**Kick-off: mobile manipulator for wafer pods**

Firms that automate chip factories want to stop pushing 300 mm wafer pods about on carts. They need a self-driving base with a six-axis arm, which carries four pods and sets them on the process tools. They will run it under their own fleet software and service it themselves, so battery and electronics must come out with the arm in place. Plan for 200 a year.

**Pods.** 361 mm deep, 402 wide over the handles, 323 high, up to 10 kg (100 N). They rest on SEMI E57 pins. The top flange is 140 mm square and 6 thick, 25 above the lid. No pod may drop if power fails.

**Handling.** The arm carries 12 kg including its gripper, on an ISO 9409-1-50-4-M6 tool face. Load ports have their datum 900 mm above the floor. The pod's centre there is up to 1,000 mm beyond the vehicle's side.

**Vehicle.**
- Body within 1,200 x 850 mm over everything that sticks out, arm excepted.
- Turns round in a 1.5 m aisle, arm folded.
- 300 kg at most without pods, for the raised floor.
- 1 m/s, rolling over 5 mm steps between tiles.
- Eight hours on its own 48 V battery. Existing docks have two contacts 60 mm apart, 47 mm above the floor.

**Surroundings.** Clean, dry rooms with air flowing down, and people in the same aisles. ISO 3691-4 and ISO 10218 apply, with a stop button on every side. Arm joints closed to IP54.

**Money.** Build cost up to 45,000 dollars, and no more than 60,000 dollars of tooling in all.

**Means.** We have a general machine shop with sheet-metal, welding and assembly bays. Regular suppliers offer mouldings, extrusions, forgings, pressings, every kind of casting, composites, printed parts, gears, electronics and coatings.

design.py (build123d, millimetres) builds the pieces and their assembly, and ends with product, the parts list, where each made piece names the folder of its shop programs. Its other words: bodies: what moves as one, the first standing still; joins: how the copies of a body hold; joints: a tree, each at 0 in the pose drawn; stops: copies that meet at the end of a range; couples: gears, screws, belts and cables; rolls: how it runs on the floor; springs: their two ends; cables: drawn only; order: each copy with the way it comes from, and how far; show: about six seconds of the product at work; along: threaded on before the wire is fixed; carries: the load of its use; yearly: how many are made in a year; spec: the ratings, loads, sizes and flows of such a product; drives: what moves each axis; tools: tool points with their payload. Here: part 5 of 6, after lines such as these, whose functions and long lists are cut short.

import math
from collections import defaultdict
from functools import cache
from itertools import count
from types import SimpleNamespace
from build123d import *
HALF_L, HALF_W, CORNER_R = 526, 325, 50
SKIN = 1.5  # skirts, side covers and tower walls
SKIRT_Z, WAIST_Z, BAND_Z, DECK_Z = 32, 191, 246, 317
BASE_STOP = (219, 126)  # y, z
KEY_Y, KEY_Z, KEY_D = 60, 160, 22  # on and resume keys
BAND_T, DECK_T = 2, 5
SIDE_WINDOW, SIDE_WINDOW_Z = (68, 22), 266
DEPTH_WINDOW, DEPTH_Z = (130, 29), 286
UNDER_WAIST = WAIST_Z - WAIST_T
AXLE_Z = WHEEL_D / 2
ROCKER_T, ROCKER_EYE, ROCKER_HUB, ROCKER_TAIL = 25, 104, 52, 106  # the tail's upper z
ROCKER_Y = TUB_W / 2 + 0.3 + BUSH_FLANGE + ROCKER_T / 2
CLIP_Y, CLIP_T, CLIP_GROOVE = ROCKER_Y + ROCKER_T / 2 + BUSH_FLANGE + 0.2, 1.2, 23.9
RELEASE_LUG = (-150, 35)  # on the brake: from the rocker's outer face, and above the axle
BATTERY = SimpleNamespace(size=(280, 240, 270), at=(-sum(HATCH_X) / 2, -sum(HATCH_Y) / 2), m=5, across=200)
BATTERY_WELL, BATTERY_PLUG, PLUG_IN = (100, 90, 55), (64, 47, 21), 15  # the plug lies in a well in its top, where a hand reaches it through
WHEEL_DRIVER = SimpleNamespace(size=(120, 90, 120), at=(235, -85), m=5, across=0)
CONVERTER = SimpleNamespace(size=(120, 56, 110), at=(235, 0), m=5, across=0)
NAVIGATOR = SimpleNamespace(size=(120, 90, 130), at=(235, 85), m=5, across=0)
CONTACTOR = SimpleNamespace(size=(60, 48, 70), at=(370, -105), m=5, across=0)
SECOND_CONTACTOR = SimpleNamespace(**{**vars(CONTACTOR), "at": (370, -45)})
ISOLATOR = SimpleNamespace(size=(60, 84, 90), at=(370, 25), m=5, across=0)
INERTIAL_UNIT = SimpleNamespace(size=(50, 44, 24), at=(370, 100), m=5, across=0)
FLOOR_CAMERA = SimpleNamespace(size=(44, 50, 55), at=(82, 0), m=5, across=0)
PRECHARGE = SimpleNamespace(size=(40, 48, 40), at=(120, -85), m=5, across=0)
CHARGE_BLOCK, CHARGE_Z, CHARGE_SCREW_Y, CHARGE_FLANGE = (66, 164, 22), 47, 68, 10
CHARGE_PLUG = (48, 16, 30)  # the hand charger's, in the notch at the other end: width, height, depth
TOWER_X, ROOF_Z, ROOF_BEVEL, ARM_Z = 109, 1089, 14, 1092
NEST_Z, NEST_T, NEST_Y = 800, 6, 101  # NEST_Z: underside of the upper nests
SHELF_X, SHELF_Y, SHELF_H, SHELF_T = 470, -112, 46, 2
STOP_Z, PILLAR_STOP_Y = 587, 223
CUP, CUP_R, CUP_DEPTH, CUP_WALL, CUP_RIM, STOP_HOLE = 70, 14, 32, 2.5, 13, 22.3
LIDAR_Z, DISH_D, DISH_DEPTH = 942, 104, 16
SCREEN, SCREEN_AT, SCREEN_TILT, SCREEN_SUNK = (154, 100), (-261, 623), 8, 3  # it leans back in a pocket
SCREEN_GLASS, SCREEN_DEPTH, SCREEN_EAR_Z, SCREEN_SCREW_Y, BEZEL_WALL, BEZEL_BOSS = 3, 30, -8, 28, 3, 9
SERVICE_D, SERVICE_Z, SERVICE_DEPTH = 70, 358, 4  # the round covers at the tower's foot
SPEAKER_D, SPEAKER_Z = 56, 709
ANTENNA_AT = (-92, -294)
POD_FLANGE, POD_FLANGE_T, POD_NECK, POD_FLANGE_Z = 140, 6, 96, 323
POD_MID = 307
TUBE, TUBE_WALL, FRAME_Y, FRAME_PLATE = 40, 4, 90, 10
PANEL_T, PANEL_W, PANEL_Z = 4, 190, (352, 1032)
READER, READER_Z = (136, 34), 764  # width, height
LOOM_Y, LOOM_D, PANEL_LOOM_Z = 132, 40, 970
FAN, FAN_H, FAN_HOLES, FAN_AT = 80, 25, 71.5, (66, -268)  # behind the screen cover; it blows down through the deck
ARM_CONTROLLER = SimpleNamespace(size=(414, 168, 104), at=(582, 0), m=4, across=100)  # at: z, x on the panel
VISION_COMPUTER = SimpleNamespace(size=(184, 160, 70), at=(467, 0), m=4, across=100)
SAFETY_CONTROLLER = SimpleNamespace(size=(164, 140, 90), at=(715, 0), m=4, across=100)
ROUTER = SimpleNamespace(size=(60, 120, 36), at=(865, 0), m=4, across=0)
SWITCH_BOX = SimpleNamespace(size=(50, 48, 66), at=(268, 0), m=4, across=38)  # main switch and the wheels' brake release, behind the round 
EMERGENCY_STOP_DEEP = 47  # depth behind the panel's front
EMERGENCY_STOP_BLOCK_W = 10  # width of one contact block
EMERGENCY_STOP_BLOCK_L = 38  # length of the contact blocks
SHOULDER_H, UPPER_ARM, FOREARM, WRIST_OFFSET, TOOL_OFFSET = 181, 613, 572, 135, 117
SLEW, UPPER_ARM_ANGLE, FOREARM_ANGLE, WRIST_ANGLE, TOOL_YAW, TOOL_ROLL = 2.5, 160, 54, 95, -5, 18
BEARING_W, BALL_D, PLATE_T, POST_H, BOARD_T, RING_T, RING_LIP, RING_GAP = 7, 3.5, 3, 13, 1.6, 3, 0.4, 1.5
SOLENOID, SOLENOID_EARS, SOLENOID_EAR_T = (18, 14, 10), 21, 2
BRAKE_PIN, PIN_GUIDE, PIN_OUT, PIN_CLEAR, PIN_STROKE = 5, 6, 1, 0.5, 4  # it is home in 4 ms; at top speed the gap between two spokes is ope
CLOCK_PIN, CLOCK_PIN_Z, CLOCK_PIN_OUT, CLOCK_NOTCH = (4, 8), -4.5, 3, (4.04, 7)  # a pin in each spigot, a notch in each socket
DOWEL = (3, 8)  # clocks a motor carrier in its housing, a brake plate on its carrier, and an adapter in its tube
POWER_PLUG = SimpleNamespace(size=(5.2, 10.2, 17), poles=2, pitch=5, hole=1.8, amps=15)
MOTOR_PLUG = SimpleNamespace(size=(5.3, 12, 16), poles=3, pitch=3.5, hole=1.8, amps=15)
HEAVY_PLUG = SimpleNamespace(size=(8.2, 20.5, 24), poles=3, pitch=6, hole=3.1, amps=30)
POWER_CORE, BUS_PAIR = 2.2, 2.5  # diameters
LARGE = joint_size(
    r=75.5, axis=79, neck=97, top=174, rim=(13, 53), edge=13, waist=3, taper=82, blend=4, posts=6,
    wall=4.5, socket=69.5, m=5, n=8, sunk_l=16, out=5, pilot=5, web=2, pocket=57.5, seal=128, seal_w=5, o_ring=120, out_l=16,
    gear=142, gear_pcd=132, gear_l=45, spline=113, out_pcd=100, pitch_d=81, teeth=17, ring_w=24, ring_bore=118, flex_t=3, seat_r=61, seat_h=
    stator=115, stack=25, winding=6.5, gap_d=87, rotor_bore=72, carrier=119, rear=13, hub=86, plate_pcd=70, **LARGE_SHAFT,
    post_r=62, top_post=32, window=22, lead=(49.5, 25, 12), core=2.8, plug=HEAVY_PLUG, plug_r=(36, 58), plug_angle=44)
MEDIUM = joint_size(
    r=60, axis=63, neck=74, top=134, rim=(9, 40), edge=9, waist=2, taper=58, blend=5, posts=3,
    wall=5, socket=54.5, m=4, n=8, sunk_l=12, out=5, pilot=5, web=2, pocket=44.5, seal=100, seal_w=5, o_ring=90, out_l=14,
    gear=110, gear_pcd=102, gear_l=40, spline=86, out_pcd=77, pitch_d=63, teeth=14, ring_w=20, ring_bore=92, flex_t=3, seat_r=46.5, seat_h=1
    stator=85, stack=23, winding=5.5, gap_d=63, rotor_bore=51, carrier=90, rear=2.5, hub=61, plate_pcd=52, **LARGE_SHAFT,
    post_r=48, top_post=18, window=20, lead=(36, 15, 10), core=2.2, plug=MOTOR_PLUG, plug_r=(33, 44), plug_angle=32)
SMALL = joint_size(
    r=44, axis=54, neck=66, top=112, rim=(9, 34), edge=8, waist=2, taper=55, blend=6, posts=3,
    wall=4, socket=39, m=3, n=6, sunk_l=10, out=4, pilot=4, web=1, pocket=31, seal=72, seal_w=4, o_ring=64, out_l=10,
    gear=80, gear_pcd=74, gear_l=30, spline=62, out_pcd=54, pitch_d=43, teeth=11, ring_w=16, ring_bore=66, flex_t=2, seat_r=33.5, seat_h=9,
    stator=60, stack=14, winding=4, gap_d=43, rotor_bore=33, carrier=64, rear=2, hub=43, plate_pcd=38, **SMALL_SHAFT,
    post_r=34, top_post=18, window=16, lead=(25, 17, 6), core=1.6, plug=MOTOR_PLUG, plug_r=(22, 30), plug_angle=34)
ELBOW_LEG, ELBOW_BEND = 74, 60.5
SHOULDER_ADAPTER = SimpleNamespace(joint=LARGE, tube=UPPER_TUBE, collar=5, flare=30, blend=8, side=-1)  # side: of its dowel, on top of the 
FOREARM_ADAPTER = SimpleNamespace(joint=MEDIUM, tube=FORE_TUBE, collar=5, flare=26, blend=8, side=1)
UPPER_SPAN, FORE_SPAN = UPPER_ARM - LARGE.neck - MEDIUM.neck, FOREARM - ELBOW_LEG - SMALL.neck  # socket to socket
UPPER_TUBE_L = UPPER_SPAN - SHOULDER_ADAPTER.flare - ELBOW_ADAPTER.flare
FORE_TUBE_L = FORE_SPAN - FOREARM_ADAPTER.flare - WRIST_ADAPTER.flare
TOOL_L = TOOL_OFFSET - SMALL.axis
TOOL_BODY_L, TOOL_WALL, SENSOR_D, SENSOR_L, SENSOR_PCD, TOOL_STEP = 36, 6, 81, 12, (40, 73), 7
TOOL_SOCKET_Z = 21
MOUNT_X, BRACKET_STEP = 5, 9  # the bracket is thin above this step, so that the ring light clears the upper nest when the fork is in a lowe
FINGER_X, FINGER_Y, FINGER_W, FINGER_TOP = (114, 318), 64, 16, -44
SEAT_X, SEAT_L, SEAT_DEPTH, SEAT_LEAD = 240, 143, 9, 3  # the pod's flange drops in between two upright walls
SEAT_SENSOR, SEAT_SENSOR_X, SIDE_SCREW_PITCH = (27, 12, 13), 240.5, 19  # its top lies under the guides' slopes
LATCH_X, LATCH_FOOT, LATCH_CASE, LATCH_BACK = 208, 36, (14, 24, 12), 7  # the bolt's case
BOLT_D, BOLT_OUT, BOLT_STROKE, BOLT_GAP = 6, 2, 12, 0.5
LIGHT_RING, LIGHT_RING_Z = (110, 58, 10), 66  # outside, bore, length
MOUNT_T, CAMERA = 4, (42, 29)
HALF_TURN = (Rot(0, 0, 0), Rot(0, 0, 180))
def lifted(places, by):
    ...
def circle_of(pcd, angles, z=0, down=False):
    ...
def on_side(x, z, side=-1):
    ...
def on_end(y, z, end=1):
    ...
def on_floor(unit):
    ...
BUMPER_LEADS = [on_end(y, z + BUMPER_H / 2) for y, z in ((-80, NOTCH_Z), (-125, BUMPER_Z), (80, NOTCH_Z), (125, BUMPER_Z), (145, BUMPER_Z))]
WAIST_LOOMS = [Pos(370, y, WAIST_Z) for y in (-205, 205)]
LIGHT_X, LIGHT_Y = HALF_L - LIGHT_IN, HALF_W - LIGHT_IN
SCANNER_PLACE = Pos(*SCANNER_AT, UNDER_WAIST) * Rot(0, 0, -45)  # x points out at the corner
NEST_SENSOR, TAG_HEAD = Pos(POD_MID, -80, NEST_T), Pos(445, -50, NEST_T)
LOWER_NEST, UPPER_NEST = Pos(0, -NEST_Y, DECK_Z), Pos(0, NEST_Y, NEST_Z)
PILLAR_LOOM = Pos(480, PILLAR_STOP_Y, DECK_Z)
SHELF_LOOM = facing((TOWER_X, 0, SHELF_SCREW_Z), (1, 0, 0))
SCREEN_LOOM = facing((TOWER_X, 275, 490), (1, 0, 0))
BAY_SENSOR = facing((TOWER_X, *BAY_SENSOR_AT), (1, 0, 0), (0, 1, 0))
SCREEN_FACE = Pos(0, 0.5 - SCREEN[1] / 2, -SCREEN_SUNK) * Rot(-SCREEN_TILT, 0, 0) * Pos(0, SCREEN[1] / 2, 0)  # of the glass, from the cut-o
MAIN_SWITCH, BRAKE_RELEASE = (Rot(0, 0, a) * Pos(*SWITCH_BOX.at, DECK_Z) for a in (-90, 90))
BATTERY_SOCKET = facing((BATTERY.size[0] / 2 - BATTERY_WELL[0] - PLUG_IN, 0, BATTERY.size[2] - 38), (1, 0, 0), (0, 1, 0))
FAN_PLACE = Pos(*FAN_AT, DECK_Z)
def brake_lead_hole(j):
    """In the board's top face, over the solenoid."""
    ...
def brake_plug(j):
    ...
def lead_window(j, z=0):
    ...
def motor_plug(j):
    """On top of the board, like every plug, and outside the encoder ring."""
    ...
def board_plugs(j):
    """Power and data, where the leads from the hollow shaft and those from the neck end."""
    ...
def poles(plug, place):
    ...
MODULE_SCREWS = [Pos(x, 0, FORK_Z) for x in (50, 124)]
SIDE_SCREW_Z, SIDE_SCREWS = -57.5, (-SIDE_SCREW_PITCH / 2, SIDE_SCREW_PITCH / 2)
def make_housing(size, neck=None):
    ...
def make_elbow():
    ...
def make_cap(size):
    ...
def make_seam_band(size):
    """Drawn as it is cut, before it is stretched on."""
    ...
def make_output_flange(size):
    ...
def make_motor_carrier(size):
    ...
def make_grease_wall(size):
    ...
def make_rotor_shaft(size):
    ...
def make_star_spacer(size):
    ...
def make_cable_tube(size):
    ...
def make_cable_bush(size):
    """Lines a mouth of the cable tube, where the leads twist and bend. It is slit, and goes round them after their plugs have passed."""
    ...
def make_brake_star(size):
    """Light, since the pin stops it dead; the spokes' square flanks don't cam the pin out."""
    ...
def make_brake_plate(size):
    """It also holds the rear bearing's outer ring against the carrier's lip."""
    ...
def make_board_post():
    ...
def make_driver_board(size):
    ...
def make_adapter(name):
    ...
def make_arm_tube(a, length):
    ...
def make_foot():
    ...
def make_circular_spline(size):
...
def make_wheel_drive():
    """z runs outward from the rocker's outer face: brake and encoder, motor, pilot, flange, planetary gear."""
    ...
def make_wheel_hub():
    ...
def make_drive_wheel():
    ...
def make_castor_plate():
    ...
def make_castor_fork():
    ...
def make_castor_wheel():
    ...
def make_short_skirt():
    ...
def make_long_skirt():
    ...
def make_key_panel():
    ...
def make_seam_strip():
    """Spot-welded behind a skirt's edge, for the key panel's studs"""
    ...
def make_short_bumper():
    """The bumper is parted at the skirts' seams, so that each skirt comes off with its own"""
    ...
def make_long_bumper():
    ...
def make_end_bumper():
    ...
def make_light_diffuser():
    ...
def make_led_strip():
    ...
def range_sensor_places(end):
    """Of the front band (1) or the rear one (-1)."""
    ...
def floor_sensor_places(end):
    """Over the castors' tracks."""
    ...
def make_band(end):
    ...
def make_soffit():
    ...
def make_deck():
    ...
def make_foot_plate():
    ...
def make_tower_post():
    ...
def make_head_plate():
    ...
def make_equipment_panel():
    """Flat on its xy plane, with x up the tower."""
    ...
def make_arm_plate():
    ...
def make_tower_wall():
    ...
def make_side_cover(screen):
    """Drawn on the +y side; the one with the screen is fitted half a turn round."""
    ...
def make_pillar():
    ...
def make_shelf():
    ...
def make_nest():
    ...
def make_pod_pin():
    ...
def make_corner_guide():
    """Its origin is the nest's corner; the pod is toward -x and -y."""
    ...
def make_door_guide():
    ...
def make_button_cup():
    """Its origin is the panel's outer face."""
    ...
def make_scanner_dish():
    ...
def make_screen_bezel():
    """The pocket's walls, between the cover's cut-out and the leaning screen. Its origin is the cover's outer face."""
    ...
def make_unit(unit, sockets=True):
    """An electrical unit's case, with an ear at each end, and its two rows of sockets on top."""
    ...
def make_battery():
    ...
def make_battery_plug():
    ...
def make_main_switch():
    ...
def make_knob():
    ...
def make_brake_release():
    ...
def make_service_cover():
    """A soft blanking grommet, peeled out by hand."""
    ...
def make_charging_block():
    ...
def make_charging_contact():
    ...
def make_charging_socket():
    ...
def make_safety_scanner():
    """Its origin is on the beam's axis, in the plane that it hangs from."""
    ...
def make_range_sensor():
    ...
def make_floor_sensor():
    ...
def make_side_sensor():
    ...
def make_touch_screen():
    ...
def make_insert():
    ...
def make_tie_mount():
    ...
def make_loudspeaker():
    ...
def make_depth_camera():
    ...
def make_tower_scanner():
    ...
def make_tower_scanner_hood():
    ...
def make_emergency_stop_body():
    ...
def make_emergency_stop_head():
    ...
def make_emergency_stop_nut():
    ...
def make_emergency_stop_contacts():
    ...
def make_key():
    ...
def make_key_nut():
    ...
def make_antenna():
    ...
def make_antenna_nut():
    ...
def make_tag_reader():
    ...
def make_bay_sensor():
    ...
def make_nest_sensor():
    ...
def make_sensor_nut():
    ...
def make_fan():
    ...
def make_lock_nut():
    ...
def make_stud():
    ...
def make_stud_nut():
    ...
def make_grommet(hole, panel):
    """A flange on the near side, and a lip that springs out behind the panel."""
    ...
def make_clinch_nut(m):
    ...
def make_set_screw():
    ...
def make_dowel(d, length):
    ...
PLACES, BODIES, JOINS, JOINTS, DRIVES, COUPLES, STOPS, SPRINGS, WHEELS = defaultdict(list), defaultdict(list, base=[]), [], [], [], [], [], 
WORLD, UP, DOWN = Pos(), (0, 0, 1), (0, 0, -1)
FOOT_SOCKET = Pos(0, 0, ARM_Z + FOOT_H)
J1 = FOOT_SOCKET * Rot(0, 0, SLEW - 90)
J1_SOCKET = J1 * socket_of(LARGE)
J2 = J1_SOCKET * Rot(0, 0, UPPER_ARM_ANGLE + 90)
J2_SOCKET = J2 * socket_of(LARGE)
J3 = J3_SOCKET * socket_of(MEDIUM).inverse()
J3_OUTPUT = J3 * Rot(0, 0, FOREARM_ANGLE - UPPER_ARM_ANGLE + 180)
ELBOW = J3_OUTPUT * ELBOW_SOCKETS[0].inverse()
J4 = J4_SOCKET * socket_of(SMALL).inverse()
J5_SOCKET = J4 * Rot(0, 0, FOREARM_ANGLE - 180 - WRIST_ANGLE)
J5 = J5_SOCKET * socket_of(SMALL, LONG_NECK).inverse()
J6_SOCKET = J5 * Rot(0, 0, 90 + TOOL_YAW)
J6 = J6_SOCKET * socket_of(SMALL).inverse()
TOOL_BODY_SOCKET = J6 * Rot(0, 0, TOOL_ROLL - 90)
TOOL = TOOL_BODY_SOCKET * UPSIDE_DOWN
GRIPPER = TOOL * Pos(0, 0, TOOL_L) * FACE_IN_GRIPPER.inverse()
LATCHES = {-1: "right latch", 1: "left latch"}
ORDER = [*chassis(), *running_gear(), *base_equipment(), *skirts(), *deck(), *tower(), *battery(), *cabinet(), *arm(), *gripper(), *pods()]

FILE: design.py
# ---------------------------------------------------------------- electrics
# Rails
#   48 V, 100 A     battery with its protection board > plug > main switch > isolator, 16 mm2
#   48 V charging   charging block, or the socket for a hand charger, by two 10 mm2 cores each > ideal diode > 50 A fuse > the battery's side of the main relay, 40 A.
#                   This way needs no power on board, and wakes a flat or tripped battery; the diodes keep block and socket dead off the charger
#   48 V drives     isolator's main relay, 40 A fuse > contactor 1 > contactor 2 > wheel driver (2 x 30 A peak) and arm controller.
#                   The contactors switch plus; each of the two units has its own 10 mm2 return to the isolator's minus.
#                   The precharge unit bridges contactor 2 through 47 ohm, 1 A at most, until the links stand at 45 V
#   48 V arm, 15 A  arm controller, 15 A electronic fuse > board of each joint in turn, by 15 A plugs and two loose 1.5 mm2 FEP cores, which bear the joints' twist, beside an RS-485 pair.
#                   The controller plans every move within 615 W, 13 A: rated torque and top speed don't come together, and a full pod at full reach rises at 60 degrees a second
#   24 V, 15 A      isolator's main relay, 10 A fuse > converter > navigation computer, the wheel driver's logic, and the safety controller's fused outputs, which feed the arm controller's logic.
#                   No stop cuts it, so program and odometry stay; the arm's encoders are absolute, and the pod's latches stay shut
#   24 V keys       isolator's own standby supply, 1 mA > on keys, which latch the main relay; the navigation computer lets it go after it has shut down
#   24 V tool, 1 A  board of wrist 3 > force sensor > tool socket > gripper module
# Who drives or reads what
#   arm motors, brake solenoids   the joint's board: three-phase bridge (18, 15 and 5 A rated; 26, 18 and 7 A at peak torque), brake switch; their plugs are on top.
#                                 If the 48 V fails in a move, the motor brakes and feeds its board, which holds the pin back until the rotor is under 500 rpm
#   arm encoders                  a nonius chip on each side of that board, 0.6 mm from the motor's and the output's ring
#   wheel motors and brakes       wheel driver, one cable each; their encoders by a second one
#   two corner and two tower scanners   safety controller, two channels: safe stop 2. Wheels (1 m/s2) and arm (1.5 m/s2 at the pod) ramp down and hold under power
#   six stop buttons, bumpers     safety controller, two channels: safe stop 1. The same ramps; at standstill, or after 1.5 s, it drops the brakes,
#                                 the safe torque off of wheel driver and arm controller, and both contactors
#   resume keys, precharge unit   safety controller: a key resets it, and it closes contactor 1, the precharge relay and contactor 2 in turn
#   brake release                 its knob pulls both wheels' brakes open by Bowden cables, with no power; its switch tells the safety controller, which keeps the drives off.
#                                 The arm has no release: it is led by hand while its motors bear its weight, and without power a joint is forced round on its slip ring
#   depth cameras, range, side and floor sensors (one bus), floor camera, inertial unit, light strips, lower nests, the battery's board, the isolator's state   navigation computer
#   upper nests, bay sensors, fan   safety controller's standard inputs and outputs
#   touch screen, loudspeaker, tag readers (each with a head in two nests)   vision computer
#   camera, ring light, seat sensors, pod latches   gripper module, on the arm's RS-485 pair
#   both computers, arm controller, safety controller   one network, through the router; its antenna is on the roof
# Each lead ends in a keyed plug; the small plugs, and the ties that hold the looms to the frame, aren't drawn
CABLES, BEND, SIGNAL_PLUG_H = [], 3.05, 8  # bends in diameters
POWER, SIGNAL, SAFETY, DATA = "orange rubber", "black rubber", "yellow rubber", "green rubber"


def corners_of(*points):
    """Points in turn; ... keeps a coordinate as it was."""
    corners = []
    for p in points:
        corner = Vector([tuple(corners[-1])[k] if v is ... else v for k, v in enumerate(p)])
        if not corners or (corner - corners[-1]).length > 0.01:
            corners.append(corner)
    return corners


def run(frame, *points, body="base"):
    """Corners of a cable's way, given in a frame, on one body."""
    return [(body, (frame * Pos(corner)).position) for corner in corners_of(*points)]


def on_from(start, *points):
    """A way that goes on from the end of another."""
    return start + run(WORLD, start[-1][1], *points)[1:]


def cable(d, finish, corners):
    ways = [(b - a).normalized() for (_, a), (_, b) in zip(corners, corners[1:])]
    through = [(*corners[0], ways[0])]
    for (body, corner), before, after in zip(corners[1:], ways, ways[1:]):
        reach = BEND * d * math.tan(math.acos(min(before.dot(after), 1)) / 2)
        through += [(body, corner - before * reach, before), (body, corner + after * reach, after)] if reach > 0.1 else [(body, corner, after)]
    through.append((*corners[-1], ways[-1]))
    CABLES.append({"d": d, "finish": finish, "through": [[body, [round(v, 2) for v in at], [round(v, 4) for v in along]] for body, at, along in through]})


def arm_cables():
    joints = [(LARGE, J1, FOOT_SOCKET, "shoulder", "base"), (LARGE, J2, J1_SOCKET, "upper arm", "shoulder"), (MEDIUM, J3, J3_OUTPUT, "upper arm", "forearm"),
              (SMALL, J4, J5_SOCKET, "forearm", "first wrist"), (SMALL, J5, J6_SOCKET, "first wrist", "second wrist"), (SMALL, J6, TOOL_BODY_SOCKET, "second wrist", "tool")]

    def arch(d, start, end, top):
        """Up from one point, over the top of what stands this high, and down to another."""
        return start, (..., ..., top + BEND * d + 0.2), (end.X, end.Y, ...), end

    for j, frame, _, body, _ in joints:
        for k, pole in enumerate(lifted(poles(j.plug, motor_plug(j)), j.plug.size[2])):
            winding = lead_window(j, j.stack_z + j.stack + j.winding) * Pos((1 - k) * (j.core + 0.1), 0, 0)
            cable(j.core, POWER, run(frame, *arch(j.core, winding.position, pole.position, pole.position.Z), body=body))
        for x, finish in ((-0.65, "red rubber"), (0.65, "black rubber")):
            coil, plug = brake_lead_hole(j) * Pos(x, 0, SOLENOID[2] - POST_H - BOARD_T), brake_plug(j) * Pos(x, 0, 0)
            cable(1.2, finish, run(frame, *arch(1.2, coil.position, plug.position, j.board_top + SIGNAL_PLUG_H), body=body))

    def from_plug(j, side, k, d, end):
        """Lead k, the plus or minus core or the bus pair, from its plug on the shaft's side (0) or the neck's."""
        power, bus = board_plugs(j)[side]
        start = [*lifted(poles(POWER_PLUG, power), POWER_PLUG.size[2]), bus][k].position
        return arch(d, start, Vector(end), max(start.Z, j.board_top + SIGNAL_PLUG_H))

    def by_shaft(n, k, d):
        """From the board down the hollow shaft; it twists between there and the next joint."""
        j, frame, _, body, _ = joints[n]
        return run(frame, *from_plug(j, 0, k, d, in_bundle(k, j.carrier_z)), body=body)

    def by_neck(n, k, d):
        """From the board through the notches and the window into the neck."""
        j, frame, _, body, _ = joints[n]
        return run(frame, *from_plug(j, 1, k, d, (j.plate_r - 3, (0, 2.5, -2.7)[k], j.axis + 1)), (j.r + 6, ..., ...), body=body)

    in_bundle = lambda k, z, r=1.6: circle_of(2 * r, (45, 165, 285), z)[k].position
    for k, (d, finish) in enumerate(((POWER_CORE, "red rubber"), (POWER_CORE, "black rubber"), (BUS_PAIR, DATA))):
        x = (0, 2.5, -2.7)[k]
        feed = on_from(run(WORLD, panel_socket(ARM_CONTROLLER, -1, 1, 40 + x)), (..., -245, ...), (..., ..., PANEL_LOOM_Z + 14), (x, -140, ...), (..., 0, ...), (..., ..., ARM_Z + 40))
        cable(d, finish, feed + by_shaft(0, k, d)[::-1])
        cable(d, finish, by_neck(0, k, d) + by_shaft(1, k, d)[::-1])
        cable(d, finish, by_neck(1, k, d) + run(J2_SOCKET, (x, 0, UPPER_SPAN / 2), body="upper arm") + by_neck(2, k, d)[::-1])
        bend = run(ELBOW, (0, x, ELBOW_BEND - 10), (0, x, 30), (30, x, 0), (ELBOW_LEG + FORE_SPAN / 2, x, 0), body="forearm")
        cable(d, finish, by_shaft(2, k, d) + bend + by_neck(3, k, d)[::-1])
        for n in (3, 4):
            cable(d, finish, by_shaft(n, k, d) + by_neck(n + 1, k, d)[::-1])
        cable(d, finish, by_shaft(5, k, d) + run(TOOL, in_bundle(k, 9), in_bundle(k, 14), in_bundle(k, 26, 8.3), in_bundle(k, TOOL_BODY_L, 8.3), body="tool"))
    cable(3, SIGNAL, run(TOOL, (0, 8.3, TOOL_BODY_L), (..., ..., TOOL_SOCKET_Z), (..., SMALL.r - 8, ...), body="tool"))


def gripper_cables():
    rear, front = (p.position.X + s * 6 for p, s in zip(MODULE_SCREWS, (1, -1)))
    tool = lambda d, *points: cable(d, SIGNAL, run(GRIPPER, *points, body="tool"))
    into_hood = lambda y: [(18.5, ..., ...), (..., y, ...), (36, ..., -38), (rear, ..., ...)]
    tool(3.5, (TOOL_SOCKET_Z - TOOL_L, SMALL.r + 3, 0), (..., SMALL.r + 27, ...), (-4, 44, -24), *into_hood(9))
    tool(3, (-3, -CAMERA[1] / 2, LIGHT_RING_Z - 8), (..., -38, ...), (..., ..., -24), *into_hood(-9))
    gland = Pos(MOUNT_X + MOUNT_T + LIGHT_RING[2] / 2, 0, LIGHT_RING_Z) * Rot(-42, 0, 0) * Pos(0, 0, -LIGHT_RING[0] / 2)
    tool(3, gland.position, (..., ..., 4), (24, ..., -10), (..., 0, ...), (..., ..., -42), (rear, ..., ...))
    for s in (-1, 1):
        for x, z in ((SEAT_SENSOR_X, -56.8), (LATCH_X, -54.5)):
            tool(2, (x, s * (FINGER_Y + FINGER_W / 2), SIDE_SCREW_Z), (..., s * 52, ...), (161, ..., z), (..., s * 13, ...), (front, ..., ...))


def floor_socket(unit, row, y=0):
    return (on_floor(unit) * Pos(row * unit.size[0] / 4, y, unit.size[2] - 5)).position


def panel_socket(unit, side, row, x):
    return x, side * (FRAME_Y + TUBE / 2 + PANEL_T + unit.size[2] - 5), unit.at[0] + row * unit.size[0] / 4


def link(d, finish, start, end, z):
    """Between two sockets on the floor, over the top."""
    cable(d, finish, run(WORLD, start, (..., ..., z), (end.X, end.Y, ...), end))


LANE_Y, LANE_Z, RISER_Y, OVER_FOOT = 195, 268, 226, DECK_Z + FRAME_PLATE + 26
NAVIGATOR_SOCKETS, LOOM_PLACES, UPPER_SOCKETS = count(-33, 6), count(-7), count(-30, 6)


def to_navigator(d, start):
    """Along the lane beside the battery to the next free socket."""
    end = floor_socket(NAVIGATOR, -1, next(NAVIGATOR_SOCKETS))
    cable(d, SIGNAL, on_from(start, (end.X, ..., ...), (..., end.Y, ...), end))


def up_the_loom(d, finish, start, unit=SAFETY_CONTROLLER):
    """Through the deck on the +y side and up the tower, to the next free socket."""
    k = next(LOOM_PLACES)
    angle, end = 2 * math.pi * k / 16, panel_socket(unit, 1, -1, 6.4 * k)
    x, y = 12.5 * math.sin(angle), LOOM_Y + 12.5 * math.cos(angle)
    cable(d, finish, on_from(start, (x, ..., ...), (..., y, ...), (..., ..., OVER_FOOT), (end[0], RISER_Y, ...), (..., ..., end[2]), end))


def over_the_panels(d, finish, start, unit=SAFETY_CONTROLLER):
    """Up to the panels' cable holes, across, and down the +y side to the next free socket."""
    end = panel_socket(unit, 1, 1, next(UPPER_SOCKETS))
    cable(d, finish, on_from(start, (..., ..., PANEL_LOOM_Z - 110), (end[0], ..., PANEL_LOOM_Z - 35), (..., ..., PANEL_LOOM_Z), (..., RISER_Y, ...), (..., ..., end[2]), end))


def stop_lead(place, *points):
    """From a stop button's contacts, along its own y."""
    s = math.copysign(1, points[0][1])
    return run(place * Pos(0, 0, 8 - CUP_DEPTH - EMERGENCY_STOP_DEEP), (EMERGENCY_STOP_BLOCK_W / 2, s * (EMERGENCY_STOP_BLOCK_L / 2 - 5), 0), *points)


def battery_lead(y):
    return (on_floor(BATTERY) * BATTERY_SOCKET * Pos(y, 0, BATTERY_PLUG[0])).position


def power_cables():
    plus, minus, back = floor_socket(ISOLATOR, -1, -13), floor_socket(ISOLATOR, -1, 13), SWITCH_BOX.size[0] / 2 - SWITCH_BOX.at[0]
    cable(9, "red rubber", run(WORLD, battery_lead(-12), (-80, ..., ...), (0, -LOOM_Y - 10, ...), (..., ..., SERVICE_Z), (..., back, ...)))
    cable(9, "red rubber", run(WORLD, (14, back, SERVICE_Z), (10, -LOOM_Y, ...), (..., ..., 238), (plus.X, plus.Y, ...), plus))
    cable(9, "black rubber", run(WORLD, battery_lead(12), (-110, ..., ...), (-40, minus.Y, 238), (minus.X, ..., ...), minus))
    link(9, POWER, floor_socket(ISOLATOR, 1, -14), floor_socket(CONTACTOR, 1, -6), 185)
    link(9, POWER, floor_socket(CONTACTOR, -1, -6), floor_socket(SECOND_CONTACTOR, 1, 6), 150)
    link(8, POWER, floor_socket(SECOND_CONTACTOR, -1, -10), floor_socket(WHEEL_DRIVER, 1, -20), 195)
    link(6, POWER, floor_socket(ISOLATOR, -1), floor_socket(CONVERTER, 1), 180)
    link(5, POWER, floor_socket(CONVERTER, -1, 10), floor_socket(NAVIGATOR, 1, -28), 195)
    for y, finish in ((9, "red rubber"), (18, "black rubber")):
        cable(7, finish, run(WORLD, floor_socket(ISOLATOR, 1, y), (..., ..., 165), (420, ..., ...), (440, ..., 125), (485, ..., ...), (..., ..., CHARGE_Z + CHARGE_BLOCK[2] / 2)))
    for y, lane, finish in ((-29, -128, "red rubber"), (28, -119, "black rubber")):  # from the hand charger's socket, through the bulkhead and beside the battery
        end, start = floor_socket(ISOLATOR, 1, y), (-485, math.copysign(CHARGE_PLUG[0] / 4, y), CHARGE_Z + CHARGE_BLOCK[2] / 2)
        cable(7, finish, run(WORLD, start, (..., ..., 125), (-425 + math.copysign(4, y), ..., ...), (..., lane, ...), (-200, ..., 172), (310, ..., ...), (end.X, end.Y, ...), end))
    link(3, POWER, floor_socket(SECOND_CONTACTOR, 1, -8), floor_socket(PRECHARGE, 1, 10), 210)
    link(3, POWER, floor_socket(PRECHARGE, 1, -10), floor_socket(WHEEL_DRIVER, 1, -30), 165)
    link(4, POWER, floor_socket(CONVERTER, 1, -12), floor_socket(WHEEL_DRIVER, -1), 180)
    end = panel_socket(ARM_CONTROLLER, -1, -1, -50)
    cable(8, POWER, run(WORLD, floor_socket(SECOND_CONTACTOR, -1), (..., ..., 250), (-10, ..., ...), (..., -LOOM_Y, ...), (..., ..., OVER_FOOT), (end[0], -248, ...), (..., ..., end[2]), end))
    link(8, "black rubber", floor_socket(WHEEL_DRIVER, 1, 12), floor_socket(ISOLATOR, -1, -29), 180)
    end = panel_socket(ARM_CONTROLLER, -1, -1, -62)
    cable(8, "black rubber", run(WORLD, floor_socket(ISOLATOR, -1, 29), (..., ..., 258), (-7, 9 - LOOM_Y, ...), (..., ..., OVER_FOOT + 5), (end[0], -248, ...), (..., ..., end[2]), end))
    up_the_loom(5, POWER, run(WORLD, floor_socket(CONVERTER, -1, -10), (..., ..., 280)))
    for side, rocker in ((-1, "right rocker"), (1, "left rocker")):
        for d, finish, y, z in ((7, POWER, 100, 200), (5, DATA, 80, 185)):
            end = floor_socket(WHEEL_DRIVER, -1, side * (y - 70))
            cable(d, finish, run(WORLD, (0, side * y, AXLE_Z + 30), (..., ..., AXLE_Z + 40), body=rocker) + run(WORLD, (0, side * y, z), (end.X, end.Y, ...), end))
        lug = (0, side * (ROCKER_Y + ROCKER_T / 2 + RELEASE_LUG[0]), AXLE_Z + RELEASE_LUG[1])  # the hand release's Bowden cable
        cable(5, SIGNAL, run(WORLD, (3 * side, -back, OVER_FOOT), (..., LOOM_Y, ...), (..., ..., 240 - 5 * side), (0, lug[1], ...), (..., ..., 170))
              + run(WORLD, (*lug[:2], lug[2] + 10), lug, body=rocker))


def base_cables():
    link(4, SIGNAL, floor_socket(INERTIAL_UNIT, -1), floor_socket(NAVIGATOR, 1, 15), 190)
    link(3, SIGNAL, floor_socket(ISOLATOR, 1), floor_socket(NAVIGATOR, 1, -7), 205)
    link(4, DATA, floor_socket(FLOOR_CAMERA, 1), floor_socket(NAVIGATOR, 1, -15), 215)
    link(4, DATA, floor_socket(WHEEL_DRIVER, 1, 25), floor_socket(NAVIGATOR, 1), 222)
    for k, start in enumerate((floor_socket(CONTACTOR, -1, 10), floor_socket(SECOND_CONTACTOR, -1, 11), floor_socket(WHEEL_DRIVER, 1))):
        up_the_loom(4, SAFETY, run(WORLD, start, (..., ..., 266 + 5 * k)))
    up_the_loom(5, DATA, run(WORLD, floor_socket(NAVIGATOR, 1, 28), (..., ..., 230), (120, 60, ...)), ROUTER)
    up_the_loom(3, SAFETY, run(WORLD, floor_socket(PRECHARGE, -1), (..., ..., 285)))
    (ax, ay), (bx, by) = ((p.position.X, p.position.Y) for p in WAIST_LOOMS)
    on_sockets = iter((21, -21))
    for turn in HALF_TURN:
        at = lambda *points: run(turn, *points)
        up_the_loom(5, SAFETY, run(turn * SCANNER_PLACE, (-50, 0, -40), (-85, 0, -40)) + at((ax, ay, UNDER_WAIST - 40), (..., ..., LANE_Z - 10)))
        up_the_loom(4, SAFETY, stop_lead(turn * on_end(*BASE_STOP), (..., 40, ...)) + at((bx + 5, by + 4, BASE_STOP[1] + 40), (..., ..., LANE_Z - 5)))
        loom = PILLAR_LOOM.position
        up_the_loom(4, SAFETY, stop_lead(turn * on_end(PILLAR_STOP_Y, STOP_Z), (..., -80, ...)) + at((loom.X, loom.Y, 400), (..., ..., LANE_Z + 25)))
        *chain, far = (p.position for p in BUMPER_LEADS)
        for a, b in (chain[:2], chain[2:]):  # the three edges in series
            cable(3, SAFETY, at(a, (HALF_L - 20, ..., ...), (..., b.Y, ...), (..., ..., b.Z), b))
        up_the_loom(3, SAFETY, at(far, (470, ..., ...), (..., 175, ...), (bx + 5, by - 4, ...), (..., ..., LANE_Z)))
        for k, y in enumerate((-KEY_Y, KEY_Y)):
            lead = at((HALF_L - 20, y, KEY_Z), (465 + 10 * k, ..., ...), (..., 170 + 5 * k, ...), (bx - 5, by - 3 + 6 * k, ...), (..., ..., LANE_Z - 40 + 5 * k))
            if k:  # resume
                up_the_loom(3, SAFETY, lead)
            else:
                end = floor_socket(ISOLATOR, -1, next(on_sockets))
                cable(3, SIGNAL, on_from(lead, (300, ..., ...), (end.X, end.Y, ...), end))
        to_navigator(4, at((HALF_L - 30, 0, DEPTH_Z), (450, ..., ...), (..., LANE_Y, ...)))
        to_navigator(3, at((100, 21 - LIGHT_Y, WAIST_Z + 6), (..., -225, ...), (..., ..., LANE_Z - 30)))
        sensor = (LOWER_NEST * NEST_SENSOR).position
        to_navigator(3, at((sensor.X, sensor.Y, sensor.Z - 26), (..., ..., LANE_Z + 8)))
    to_navigator(3, run(WORLD, battery_lead(0)))
    # the bus round the band
    backs = [p * Pos(0, 0, -BAND_T - 16) for end in (1, -1) for p in range_sensor_places(end) + floor_sensor_places(end)] + [on_side(0, SIDE_WINDOW_Z, s) * Pos(0, 0, -BAND_T - 22) for s in (-1, 1)]
    backs.sort(key=lambda p: math.atan2(p.position.Y, p.position.X))
    inside = lambda p, z: [Vector(p.position.X, p.position.Y, z), Vector(max(min(p.position.X, HALF_L - 38), 38 - HALF_L), max(min(p.position.Y, HALF_W - 38), 38 - HALF_W), z)]
    for k, (a, b) in enumerate(zip(backs, backs[1:])):
        z = SIDE_WINDOW_Z + 8 * (k % 2)
        cable(3, SIGNAL, run(WORLD, *inside(a, z), *inside(b, z)[::-1]))
    to_navigator(3, run(WORLD, inside(backs[0], SIDE_WINDOW_Z + 8)[0], (-455, ..., ...)))

def tower_cables():
    def direct(d, finish, start, unit, row, x):
        end = panel_socket(unit, 1, row, x)
        cable(d, finish, on_from(start, (x, ..., ...), (..., ..., end[2]), end))

    for turn in HALF_TURN:
        sensor, hole = (UPPER_NEST * NEST_SENSOR).position, SHELF_LOOM.position
        over_the_panels(3, SIGNAL, run(turn, (sensor.X, sensor.Y, sensor.Z - 26), (..., ..., hole.Z - 5), (150, 2.5, hole.Z), (60, ..., ...)))
        over_the_panels(4, SIGNAL, run(turn, (SHELF_X, 0, READER_Z + 4), (400, ..., ...), (150, -2.5, hole.Z), (66, ..., ...)), VISION_COMPUTER)
        low, high = ((level * TAG_HEAD * Pos(0, 0, -26)).position for level in (LOWER_NEST, UPPER_NEST))
        cable(2.5, SIGNAL, run(turn, high, (..., ..., READER_Z + 4), (..., 3.3, ...), (SHELF_X, ..., ...)))
        cable(2.5, SIGNAL, run(turn, low, (..., ..., low.Z - 10), (430, -178, ...), (40, ..., ...), (0, -LOOM_Y, ...), (..., ..., OVER_FOOT - 13), (10, -80, ...), (72, 0, ...),
                               (..., ..., hole.Z + 3.3), (150, ..., ...), (400, ..., READER_Z + 7.3), (SHELF_X, ..., ...)))
    bay = lambda turn: run(turn, BAY_SENSOR.position, (75, ..., ...))
    scanner = lambda turn: run(turn * on_side(0, LIDAR_Z, 1), (0, 0, -DISH_DEPTH), (..., ..., -50))
    stop = lambda turn: stop_lead(turn * on_side(0, STOP_Z, 1), (..., 50, ...))
    near, far = HALF_TURN
    direct(3, SIGNAL, bay(near), SAFETY_CONTROLLER, 1, 50)
    direct(4, SAFETY, scanner(near), SAFETY_CONTROLLER, 1, 42)
    direct(4, SAFETY, stop(near), SAFETY_CONTROLLER, -1, 56)
    direct(3, SIGNAL, run(on_side(0, SPEAKER_Z, 1), (0, 0, -SKIN - 26), (..., ..., -50)), VISION_COMPUTER, 1, 55)
    for d, finish, start in ((3, SIGNAL, bay(far)), (4, SAFETY, stop(far)), (4, SAFETY, run(WORLD, panel_socket(ARM_CONTROLLER, -1, 1, -50), (..., -232, ...))),
                             (4, POWER, run(WORLD, panel_socket(ARM_CONTROLLER, -1, 1, -35), (..., -240, ...))), (3, SIGNAL, run(FAN_PLACE, (0, FAN / 2 - 1, FAN_H)))):
        over_the_panels(d, finish, start)
    over_the_panels(5, DATA, run(WORLD, panel_socket(ARM_CONTROLLER, -1, 1, -65), (..., -236, ...)), ROUTER)
    loom = (far * SCREEN_LOOM).position
    screen = run(on_side(*SCREEN_AT) * SCREEN_FACE, (0, 0, -SCREEN_GLASS - SCREEN_DEPTH), (..., ..., -SCREEN_DEPTH - 22))
    over_the_panels(5, SIGNAL, on_from(screen, (..., ..., loom.Z), (-150, loom.Y, ...), (-85, ..., ...)), VISION_COMPUTER)
    end = panel_socket(SAFETY_CONTROLLER, 1, 1, -42)
    cable(4, SAFETY, on_from(scanner(far), (-30, -200, PANEL_LOOM_Z + 10), (..., 140, ...), (end[0], RISER_Y, ...), (..., ..., end[2]), end))
    end = panel_socket(ROUTER, 1, 1, -45)
    cable(4, SIGNAL, run(WORLD, (*ANTENNA_AT, ROOF_Z - 9), (..., ..., PANEL_LOOM_Z + 15), (-20, -200, ...), (..., 140, ...), (end[0], RISER_Y, ...), (..., ..., end[2]), end))
    direct(4, SAFETY, run(BRAKE_RELEASE, (-SWITCH_BOX.size[0] / 4, 0, SWITCH_BOX.size[2] - 5), (..., ..., SWITCH_BOX.size[2] + 20)), SAFETY_CONTROLLER, -1, -60)
    for d, finish, first, second, x in ((5, POWER, SAFETY_CONTROLLER, VISION_COMPUTER, -56), (4, POWER, ROUTER, SAFETY_CONTROLLER, -48), (5, DATA, ROUTER, VISION_COMPUTER, 48),
                                        (4, DATA, ROUTER, SAFETY_CONTROLLER, 34)):
        direct(d, finish, run(WORLD, panel_socket(first, 1, -1, x), (..., RISER_Y + 8, ...)), second, 1, x)


arm_cables(), gripper_cables(), power_cables(), base_cables(), tower_cables()


# ---------------------------------------------------------------- the robot at work
def fork_at(x, y, z):
    """The joints' values that hold the fork level, pointing toward -x, with its flange at this point."""
    x, z = x + TOOL_OFFSET, z + SMALL.neck + SMALL.axis - ARM_Z - SHOULDER_H
    aside = LARGE.neck + LARGE.axis - MEDIUM.axis - ELBOW_LEG + WRIST_OFFSET
    out = math.sqrt(x * x + y * y - aside * aside)
    slew, span = math.degrees(math.atan2(y, x) + math.atan2(aside, out)), math.hypot(out, z)
    corner = lambda near, far: math.degrees(math.acos((near * near + span * span - far * far) / (2 * near * span)))
    upper, fore = math.degrees(math.atan2(z, out)) + corner(UPPER_ARM, FOREARM), math.degrees(math.atan2(z, out)) - corner(FOREARM, UPPER_ARM)
    angles = (slew - SLEW, upper - UPPER_ARM_ANGLE, fore - upper - FOREARM_ANGLE + UPPER_ARM_ANGLE, fore + 90 - FOREARM_ANGLE + WRIST_ANGLE, -slew - TOOL_YAW, -90 - TOOL_ROLL)
    return {name: round(angle, 2) for name, angle in zip(ARM_AXES, angles)}


ARM_AXES = ("base", "shoulder", "elbow", "wrist 1", "wrist 2", "wrist 3")
FORK_GAP = 2  # between the fingers and the flange, on the way in
GRIP_X, GRIP_Z, SEATED = POD_MID + SEAT_X, NEST_Z + NEST_T + POD_FLANGE_Z - FINGER_TOP - FORK_GAP, FORK_GAP + SEAT_DEPTH - 0.5
SHOW = [{"move": {"roll": 500}, "seconds": 1}, {"move": fork_at(GRIP_X + 170, NEST_Y, GRIP_Z + 250), "seconds": 1.4}, {"move": fork_at(GRIP_X + 170, NEST_Y, GRIP_Z + 40), "seconds": 0.4}]
ENTER, LIFT = ([{"move": {**fork_at(GRIP_X + back, NEST_Y, GRIP_Z + up), "pod": max(up - SEATED, 0)}, "seconds": 0.1, "steady": True} for back, up in steps]
               for steps in ([(back, 0) for back in range(175, -1, -25)] + [(0, SEATED)], [(0, SEATED + up) for up in range(0, 151, 25)]))
SHUT, OPEN = ({"move": dict.fromkeys(LATCHES.values(), stroke), "seconds": 0.15} for stroke in (BOLT_STROKE, 0))
SHOW += [*ENTER, SHUT, *LIFT[1:], *LIFT[-2::-1], OPEN, *ENTER[-2::-1], {**SHOW[1], "seconds": 0.4}, {"move": dict.fromkeys(ARM_AXES, 0), "seconds": 1.2},
         {"move": {f"{axis} brake": PIN_STROKE for axis in ARM_AXES}, "seconds": 0.2}]


def copies(name, piece):
    return [place * piece for place in PLACES[name]]


if __name__ == "__main__":
    assembly = Compound(children=[
        *copies("Tub", make_tub()),  # Tub
        *copies("Bulkhead", make_bulkhead()),  # Bulkhead
        *copies("Castor bracket", make_castor_bracket()),  # Castor bracket
        *copies("Rocker stop", make_rocker_stop()),  # Rocker stop
        *copies("Waist plate", make_waist_plate()),  # Waist plate
        *copies("Skirt tab", make_skirt_tab()),  # Skirt tab
        *copies("Light tab", make_light_tab()),  # Light tab
        *copies("Deck post", make_deck_post()),  # Deck post
        *copies("Pivot cheek", make_pivot_cheek()),  # Pivot cheek
        *copies("Pivot pin", make_pivot_pin()),  # Pivot pin
        *copies("Rocker", make_rocker()),  # Rocker
        *copies("Rocker bush", make_rocker_bush()),  # Rocker bush
        *copies("Wheel drive", make_wheel_drive()),  # Wheel drive
        *copies("Wheel hub", make_wheel_hub()),  # Wheel hub
        *copies("Drive wheel", make_drive_wheel()),  # Drive wheel
        *copies("Rocker spring", make_rocker_spring()),  # Rocker spring
        *copies("Lower spring seat", make_spring_seat(lower_seat_profile())),  # Lower spring seat
        *copies("Upper spring seat", make_spring_seat(upper_seat_profile())),  # Upper spring seat
        *copies("Spring guide", make_spring_guide()),  # Spring guide
        *copies("Stop washer", make_stop_washer()),  # Stop washer
        *copies("Droop buffer", make_droop_buffer()),  # Droop buffer
        *copies("Circlip", make_circlip(CLIP_GROOVE, CLIP_T, 4.4)),  # Circlip
        *copies("Lock nut", make_lock_nut()),  # Lock nut
        *copies("Castor plate", make_castor_plate()),  # Castor plate
        *copies("Castor fork", make_castor_fork()),  # Castor fork
        *copies("Castor wheel", make_castor_wheel()),  # Castor wheel
        *copies("Wheel driver", make_unit(WHEEL_DRIVER)),  # Wheel driver
        *copies("Converter", make_unit(CONVERTER)),  # Converter
        *copies("Navigation computer", make_unit(NAVIGATOR)),  # Navigation computer
        *copies("Contactor", make_unit(CONTACTOR)),  # Contactor
        *copies("Isolator", make_unit(ISOLATOR)),  # Isolator
        *copies("Inertial unit", make_unit(INERTIAL_UNIT)),  # Inertial unit
        *copies("Floor camera", make_unit(FLOOR_CAMERA)),  # Floor camera
        *copies("Precharge unit", make_unit(PRECHARGE)),  # Precharge unit
        *copies("Grommet 25x4", make_grommet(25, 4)),  # Grommet 25x4
        *copies("Plus contact", make_charging_contact()),  # Plus contact
        *copies("Minus contact", make_charging_contact()),  # Minus contact
        *copies("Charging block", make_charging_block()),  # Charging block
        *copies("Charging socket", make_charging_socket()),  # Charging socket
        *copies("Safety scanner", make_safety_scanner()),  # Safety scanner
        *copies("LED strip", make_led_strip()),  # LED strip
        *copies("Light diffuser", make_light_diffuser()),  # Light diffuser
        *copies("Seam plate", make_seam_plate()),  # Seam plate
        *copies("Short skirt", make_short_skirt()),  # Short skirt
        *copies("Long skirt", make_long_skirt()),  # Long skirt
        *copies("Key panel", make_key_panel()),  # Key panel
        *copies("Seam strip", make_seam_strip()),  # Seam strip
        *copies("Stud", make_stud()),  # Stud
        *copies("Stud nut", make_stud_nut()),  # Stud nut
        *copies("Button cup", make_button_cup()),  # Button cup
        *copies("Emergency stop body", make_emergency_stop_body()),  # Emergency stop body
        *copies("Emergency stop head", make_emergency_stop_head()),  # Emergency stop head
        *copies("Emergency stop nut", make_emergency_stop_nut()),  # Emergency stop nut
        *copies("Emergency stop contacts", make_emergency_stop_contacts()),  # Emergency stop contacts
        *copies("End bumper", make_end_bumper()),  # End bumper
        *copies("Short bumper", make_short_bumper()),  # Short bumper
        *copies("Long bumper", make_long_bumper()),  # Long bumper
        *copies("Key", make_key()),  # Key
        *copies("Key nut", make_key_nut()),  # Key nut
        *copies("Deck", make_deck()),  # Deck
        *copies("Front band", make_band(1)),  # Front band
        *copies("Rear band", make_band(-1)),  # Rear band
        *copies("Soffit", make_soffit()),  # Soffit
        *copies("Range sensor", make_range_sensor()),  # Range sensor
        *copies("Floor sensor", make_floor_sensor()),  # Floor sensor
        *copies("Depth camera", make_depth_camera()),  # Depth camera
        *copies("Side sensor", make_side_sensor()),  # Side sensor
        *copies("Grommet 16x5", make_grommet(16, 5)),  # Grommet 16x5
        *copies("Grommet 40x5", make_grommet(40, 5)),  # Grommet 40x5
        *copies("Foot plate", make_foot_plate()),  # Foot plate
        *copies("Head plate", make_head_plate()),  # Head plate
        *copies("Tower post", make_tower_post()),  # Tower post
        *copies("Equipment panel", make_equipment_panel()),  # Equipment panel
        *copies("Fan", make_fan()),  # Fan
        *copies("Arm controller", make_unit(ARM_CONTROLLER)),  # Arm controller
        *copies("Vision computer", make_unit(VISION_COMPUTER)),  # Vision computer
        *copies("Safety controller", make_unit(SAFETY_CONTROLLER)),  # Safety controller
        *copies("Router", make_unit(ROUTER)),  # Router
        *copies("Arm plate", make_arm_plate()),  # Arm plate
        *copies("Main switch", make_main_switch()),  # Main switch
        *copies("Main switch knob", make_knob()),  # Main switch knob
        *copies("Brake release", make_brake_release()),  # Brake release
        *copies("Brake release knob", make_knob()),  # Brake release knob
        *copies("Battery", make_battery()),  # Battery
        *copies("Battery plug", make_battery_plug()),  # Battery plug
        *copies("Tower wall", make_tower_wall()),  # Tower wall
        *copies("Shelf", make_shelf()),  # Shelf
        *copies("Pillar", make_pillar()),  # Pillar
        *copies("Clinch nut M5", make_clinch_nut(5)),  # Clinch nut M5
        *copies("Tag reader", make_tag_reader()),  # Tag reader
        *copies("Clinch nut M3", make_clinch_nut(3)),  # Clinch nut M3
        *copies("Grommet 16x1.5", make_grommet(16, 1.5)),  # Grommet 16x1.5
        *copies("Bay sensor", make_bay_sensor()),  # Bay sensor
        *copies("Tie mount", make_tie_mount()),  # Tie mount
        *copies("Clinch nut M4", make_clinch_nut(4)),  # Clinch nut M4
        *copies("Nest", make_nest()),  # Nest
        *copies("Pod pin", make_pod_pin()),  # Pod pin
        *copies("Corner guide", make_corner_guide()),  # Corner guide
        *copies("Door guide", make_door_guide()),  # Door guide
        *copies("Presence sensor", make_nest_sensor()),  # Presence sensor
        *copies("Tag head", make_nest_sensor()),  # Tag head
        *copies("Sensor nut", make_sensor_nut()),  # Sensor nut
        *copies("Grommet 16x3.5", make_grommet(16, 3.5)),  # Grommet 16x3.5
        *copies("Speaker cover", make_side_cover(False)),  # Speaker cover
        *copies("Scanner dish", make_scanner_dish()),  # Scanner dish
        *copies("Tower scanner", make_tower_scanner()),  # Tower scanner
        *copies("Tower scanner hood", make_tower_scanner_hood()),  # Tower scanner hood
        *copies("Loudspeaker", make_loudspeaker()),  # Loudspeaker
        *copies("Screen cover", make_side_cover(True)),  # Screen cover
        *copies("Screen bezel", make_screen_bezel()),  # Screen bezel
        *copies("Insert", make_insert()),  # Insert
        *copies("Touch screen", make_touch_screen()),  # Touch screen
        *copies("Antenna", make_antenna()),  # Antenna
        *copies("Antenna nut", make_antenna_nut()),  # Antenna nut
        *copies("Service cover", make_service_cover()),  # Service cover
        *copies("Foot dowel", make_dowel(8, 20)),  # Foot dowel
        *copies("Foot", make_foot()),  # Foot
        *copies("Large housing", make_housing("Large")),  # Large housing
        *copies("Large motor carrier", make_motor_carrier("Large")),  # Large motor carrier
        *copies("Large grease wall", make_grease_wall("Large")),  # Large grease wall
        *copies("Large O-ring", make_o_ring("Large")),  # Large O-ring
        *copies("Large stator", make_stator("Large")),  # Large stator
        *copies("Large bearing outer", make_bearing_outer("Large")),  # Large bearing outer
        *copies("Large bearing inner", make_bearing_inner("Large")),  # Large bearing inner
        *copies("Large flexspline", make_flexspline("Large")),  # Large flexspline
        *copies("Large wave generator", make_wave_generator("Large")),  # Large wave generator
        *copies("Large output bearing outer", make_output_bearing_outer("Large")),  # Large output bearing outer
        *copies("Large circular spline", make_circular_spline("Large")),  # Large circular spline
        *copies("Large output bearing inner", make_output_bearing_inner("Large")),  # Large output bearing inner
        *copies("Large rotor shaft", make_rotor_shaft("Large")),  # Large rotor shaft
        *copies("Large rotor", make_rotor("Large")),  # Large rotor
        *copies("Large lip seal", make_lip_seal("Large")),  # Large lip seal
        *copies("Large output flange", make_output_flange("Large")),  # Large output flange
        *copies("Large cable tube", make_cable_tube("Large")),  # Large cable tube
        *copies("Large cable bush", make_cable_bush("Large")),  # Large cable bush
        *copies("Large clutch ring", make_clutch_ring("Large")),  # Large clutch ring
        *copies("Large brake star", make_brake_star("Large")),  # Large brake star
        *copies("Large star spacer", make_star_spacer("Large")),  # Large star spacer
        *copies("Large wave washer", make_wave_washer("Large")),  # Large wave washer
        *copies("Large shaft seal", make_shaft_seal("Large")),  # Large shaft seal
        *copies("Large tube bush", make_tube_bush("Large")),  # Large tube bush
        *copies("Large star circlip", make_circlip(*LARGE.clip)),  # Large star circlip
        *copies("Large motor encoder ring", make_motor_encoder_ring("Large")),  # Large motor encoder ring
        *copies("Large output encoder ring", make_output_encoder_ring("Large")),  # Large output encoder ring
        *copies("Large cap gasket", make_cap_gasket("Large")),  # Large cap gasket
        *copies("Brake solenoid", make_brake_solenoid()),  # Brake solenoid
        *copies("Brake pin", make_brake_pin()),  # Brake pin
        *copies("Large brake plate", make_brake_plate("Large")),  # Large brake plate
        *copies("Clocking pin", make_dowel(*CLOCK_PIN)),  # Clocking pin
        *copies("Dowel", make_dowel(*DOWEL)),  # Dowel
        *copies("Power plug", make_plug(POWER_PLUG)),  # Power plug
        *copies("Motor plug", make_plug(MOTOR_PLUG)),  # Motor plug
        *copies("Heavy motor plug", make_plug(HEAVY_PLUG)),  # Heavy motor plug
        *copies("Board post", make_board_post()),  # Board post
        *copies("Standoff M3x13", make_standoff(13)),  # Standoff M3x13
        *copies("Large driver board", make_driver_board("Large")),  # Large driver board
        *copies("Standoff M3x32", make_standoff(32)),  # Standoff M3x32
        *copies("Set screw", make_set_screw()),  # Set screw
        *copies("Large cap", make_cap("Large")),  # Large cap
        *copies("Base seam band", make_seam_band("Large")),  # Base seam band
        *copies("Large seam band", make_seam_band("Large")),  # Large seam band
        *copies("Shoulder adapter", make_adapter("Shoulder")),  # Shoulder adapter
        *copies("Elbow adapter", make_adapter("Elbow")),  # Elbow adapter
        *copies("Upper arm tube", make_arm_tube(SHOULDER_ADAPTER, UPPER_TUBE_L)),  # Upper arm tube
        *copies("Medium housing", make_housing("Medium")),  # Medium housing
        *copies("Medium motor carrier", make_motor_carrier("Medium")),  # Medium motor carrier
        *copies("Medium grease wall", make_grease_wall("Medium")),  # Medium grease wall
        *copies("Medium O-ring", make_o_ring("Medium")),  # Medium O-ring
        *copies("Medium stator", make_stator("Medium")),  # Medium stator
        *copies("Medium flexspline", make_flexspline("Medium")),  # Medium flexspline
        *copies("Medium wave generator", make_wave_generator("Medium")),  # Medium wave generator
        *copies("Medium output bearing outer", make_output_bearing_outer("Medium")),  # Medium output bearing outer
        *copies("Medium circular spline", make_circular_spline("Medium")),  # Medium circular spline
        *copies("Medium output bearing inner", make_output_bearing_inner("Medium")),  # Medium output bearing inner
        *copies("Medium rotor shaft", make_rotor_shaft("Medium")),  # Medium rotor shaft
        *copies("Medium rotor", make_rotor("Medium")),  # Medium rotor
        *copies("Medium lip seal", make_lip_seal("Medium")),  # Medium lip seal
        *copies("Medium output flange", make_output_flange("Medium")),  # Medium output flange
        *copies("Medium cable tube", make_cable_tube("Medium")),  # Medium cable tube
        *copies("Medium clutch ring", make_clutch_ring("Medium")),  # Medium clutch ring
        *copies("Medium cap gasket", make_cap_gasket("Medium")),  # Medium cap gasket
        *copies("Medium brake plate", make_brake_plate("Medium")),  # Medium brake plate
        *copies("Medium driver board", make_driver_board("Medium")),  # Medium driver board
        *copies("Medium cap", make_cap("Medium")),  # Medium cap
        *copies("Medium seam band", make_seam_band("Medium")),  # Medium seam band
        *copies("Elbow", make_elbow()),  # Elbow
        *copies("Forearm adapter", make_adapter("Forearm")),  # Forearm adapter
        *copies("Wrist adapter", make_adapter("Wrist")),  # Wrist adapter
        *copies("Forearm tube", make_arm_tube(FOREARM_ADAPTER, FORE_TUBE_L)),  # Forearm tube
        *copies("Small housing", make_housing("Small")),  # Small housing
        *copies("Small motor carrier", make_motor_carrier("Small")),  # Small motor carrier
        *copies("Small grease wall", make_grease_wall("Small")),  # Small grease wall
        *copies("Small O-ring", make_o_ring("Small")),  # Small O-ring
        *copies("Small stator", make_stator("Small")),  # Small stator
        *copies("Small bearing outer", make_bearing_outer("Small")),  # Small bearing outer
        *copies("Small bearing inner", make_bearing_inner("Small")),  # Small bearing inner
        *copies("Small flexspline", make_flexspline("Small")),  # Small flexspline
        *copies("Small wave generator", make_wave_generator("Small")),  # Small wave generator
        *copies("Small output bearing outer", make_output_bearing_outer("Small")),  # Small output bearing outer
        *copies("Small circular spline", make_circular_spline("Small")),  # Small circular spline
        *copies("Small output bearing inner", make_output_bearing_inner("Small")),  # Small output bearing inner
        *copies("Small rotor shaft", make_rotor_shaft("Small")),  # Small rotor shaft
        *copies("Small rotor", make_rotor("Small")),  # Small rotor
        *copies("Small lip seal", make_lip_seal("Small")),  # Small lip seal
        *copies("Small output flange", make_output_flange("Small")),  # Small output flange
        *copies("Small cable tube", make_cable_tube("Small")),  # Small cable tube
        *copies("Small cable bush", make_cable_bush("Small")),  # Small cable bush
        *copies("Small clutch ring", make_clutch_ring("Small")),  # Small clutch ring
        *copies("Small brake star", make_brake_star("Small")),  # Small brake star
        *copies("Small star spacer", make_star_spacer("Small")),  # Small star spacer
        *copies("Small wave washer", make_wave_washer("Small")),  # Small wave washer
        *copies("Small shaft seal", make_shaft_seal("Small")),  # Small shaft seal
        *copies("Small tube bush", make_tube_bush("Small")),  # Small tube bush
        *copies("Small star circlip", make_circlip(*SMALL.clip)),  # Small star circlip
        *copies("Small motor encoder ring", make_motor_encoder_ring("Small")),  # Small motor encoder ring
        *copies("Small output encoder ring", make_output_encoder_ring("Small")),  # Small output encoder ring
        *copies("Small cap gasket", make_cap_gasket("Small")),  # Small cap gasket
        *copies("Small brake plate", make_brake_plate("Small")),  # Small brake plate
        *copies("Small driver board", make_driver_board("Small")),  # Small driver board
        *copies("Standoff M3x18", make_standoff(18)),  # Standoff M3x18
        *copies("Small cap", make_cap("Small")),  # Small cap
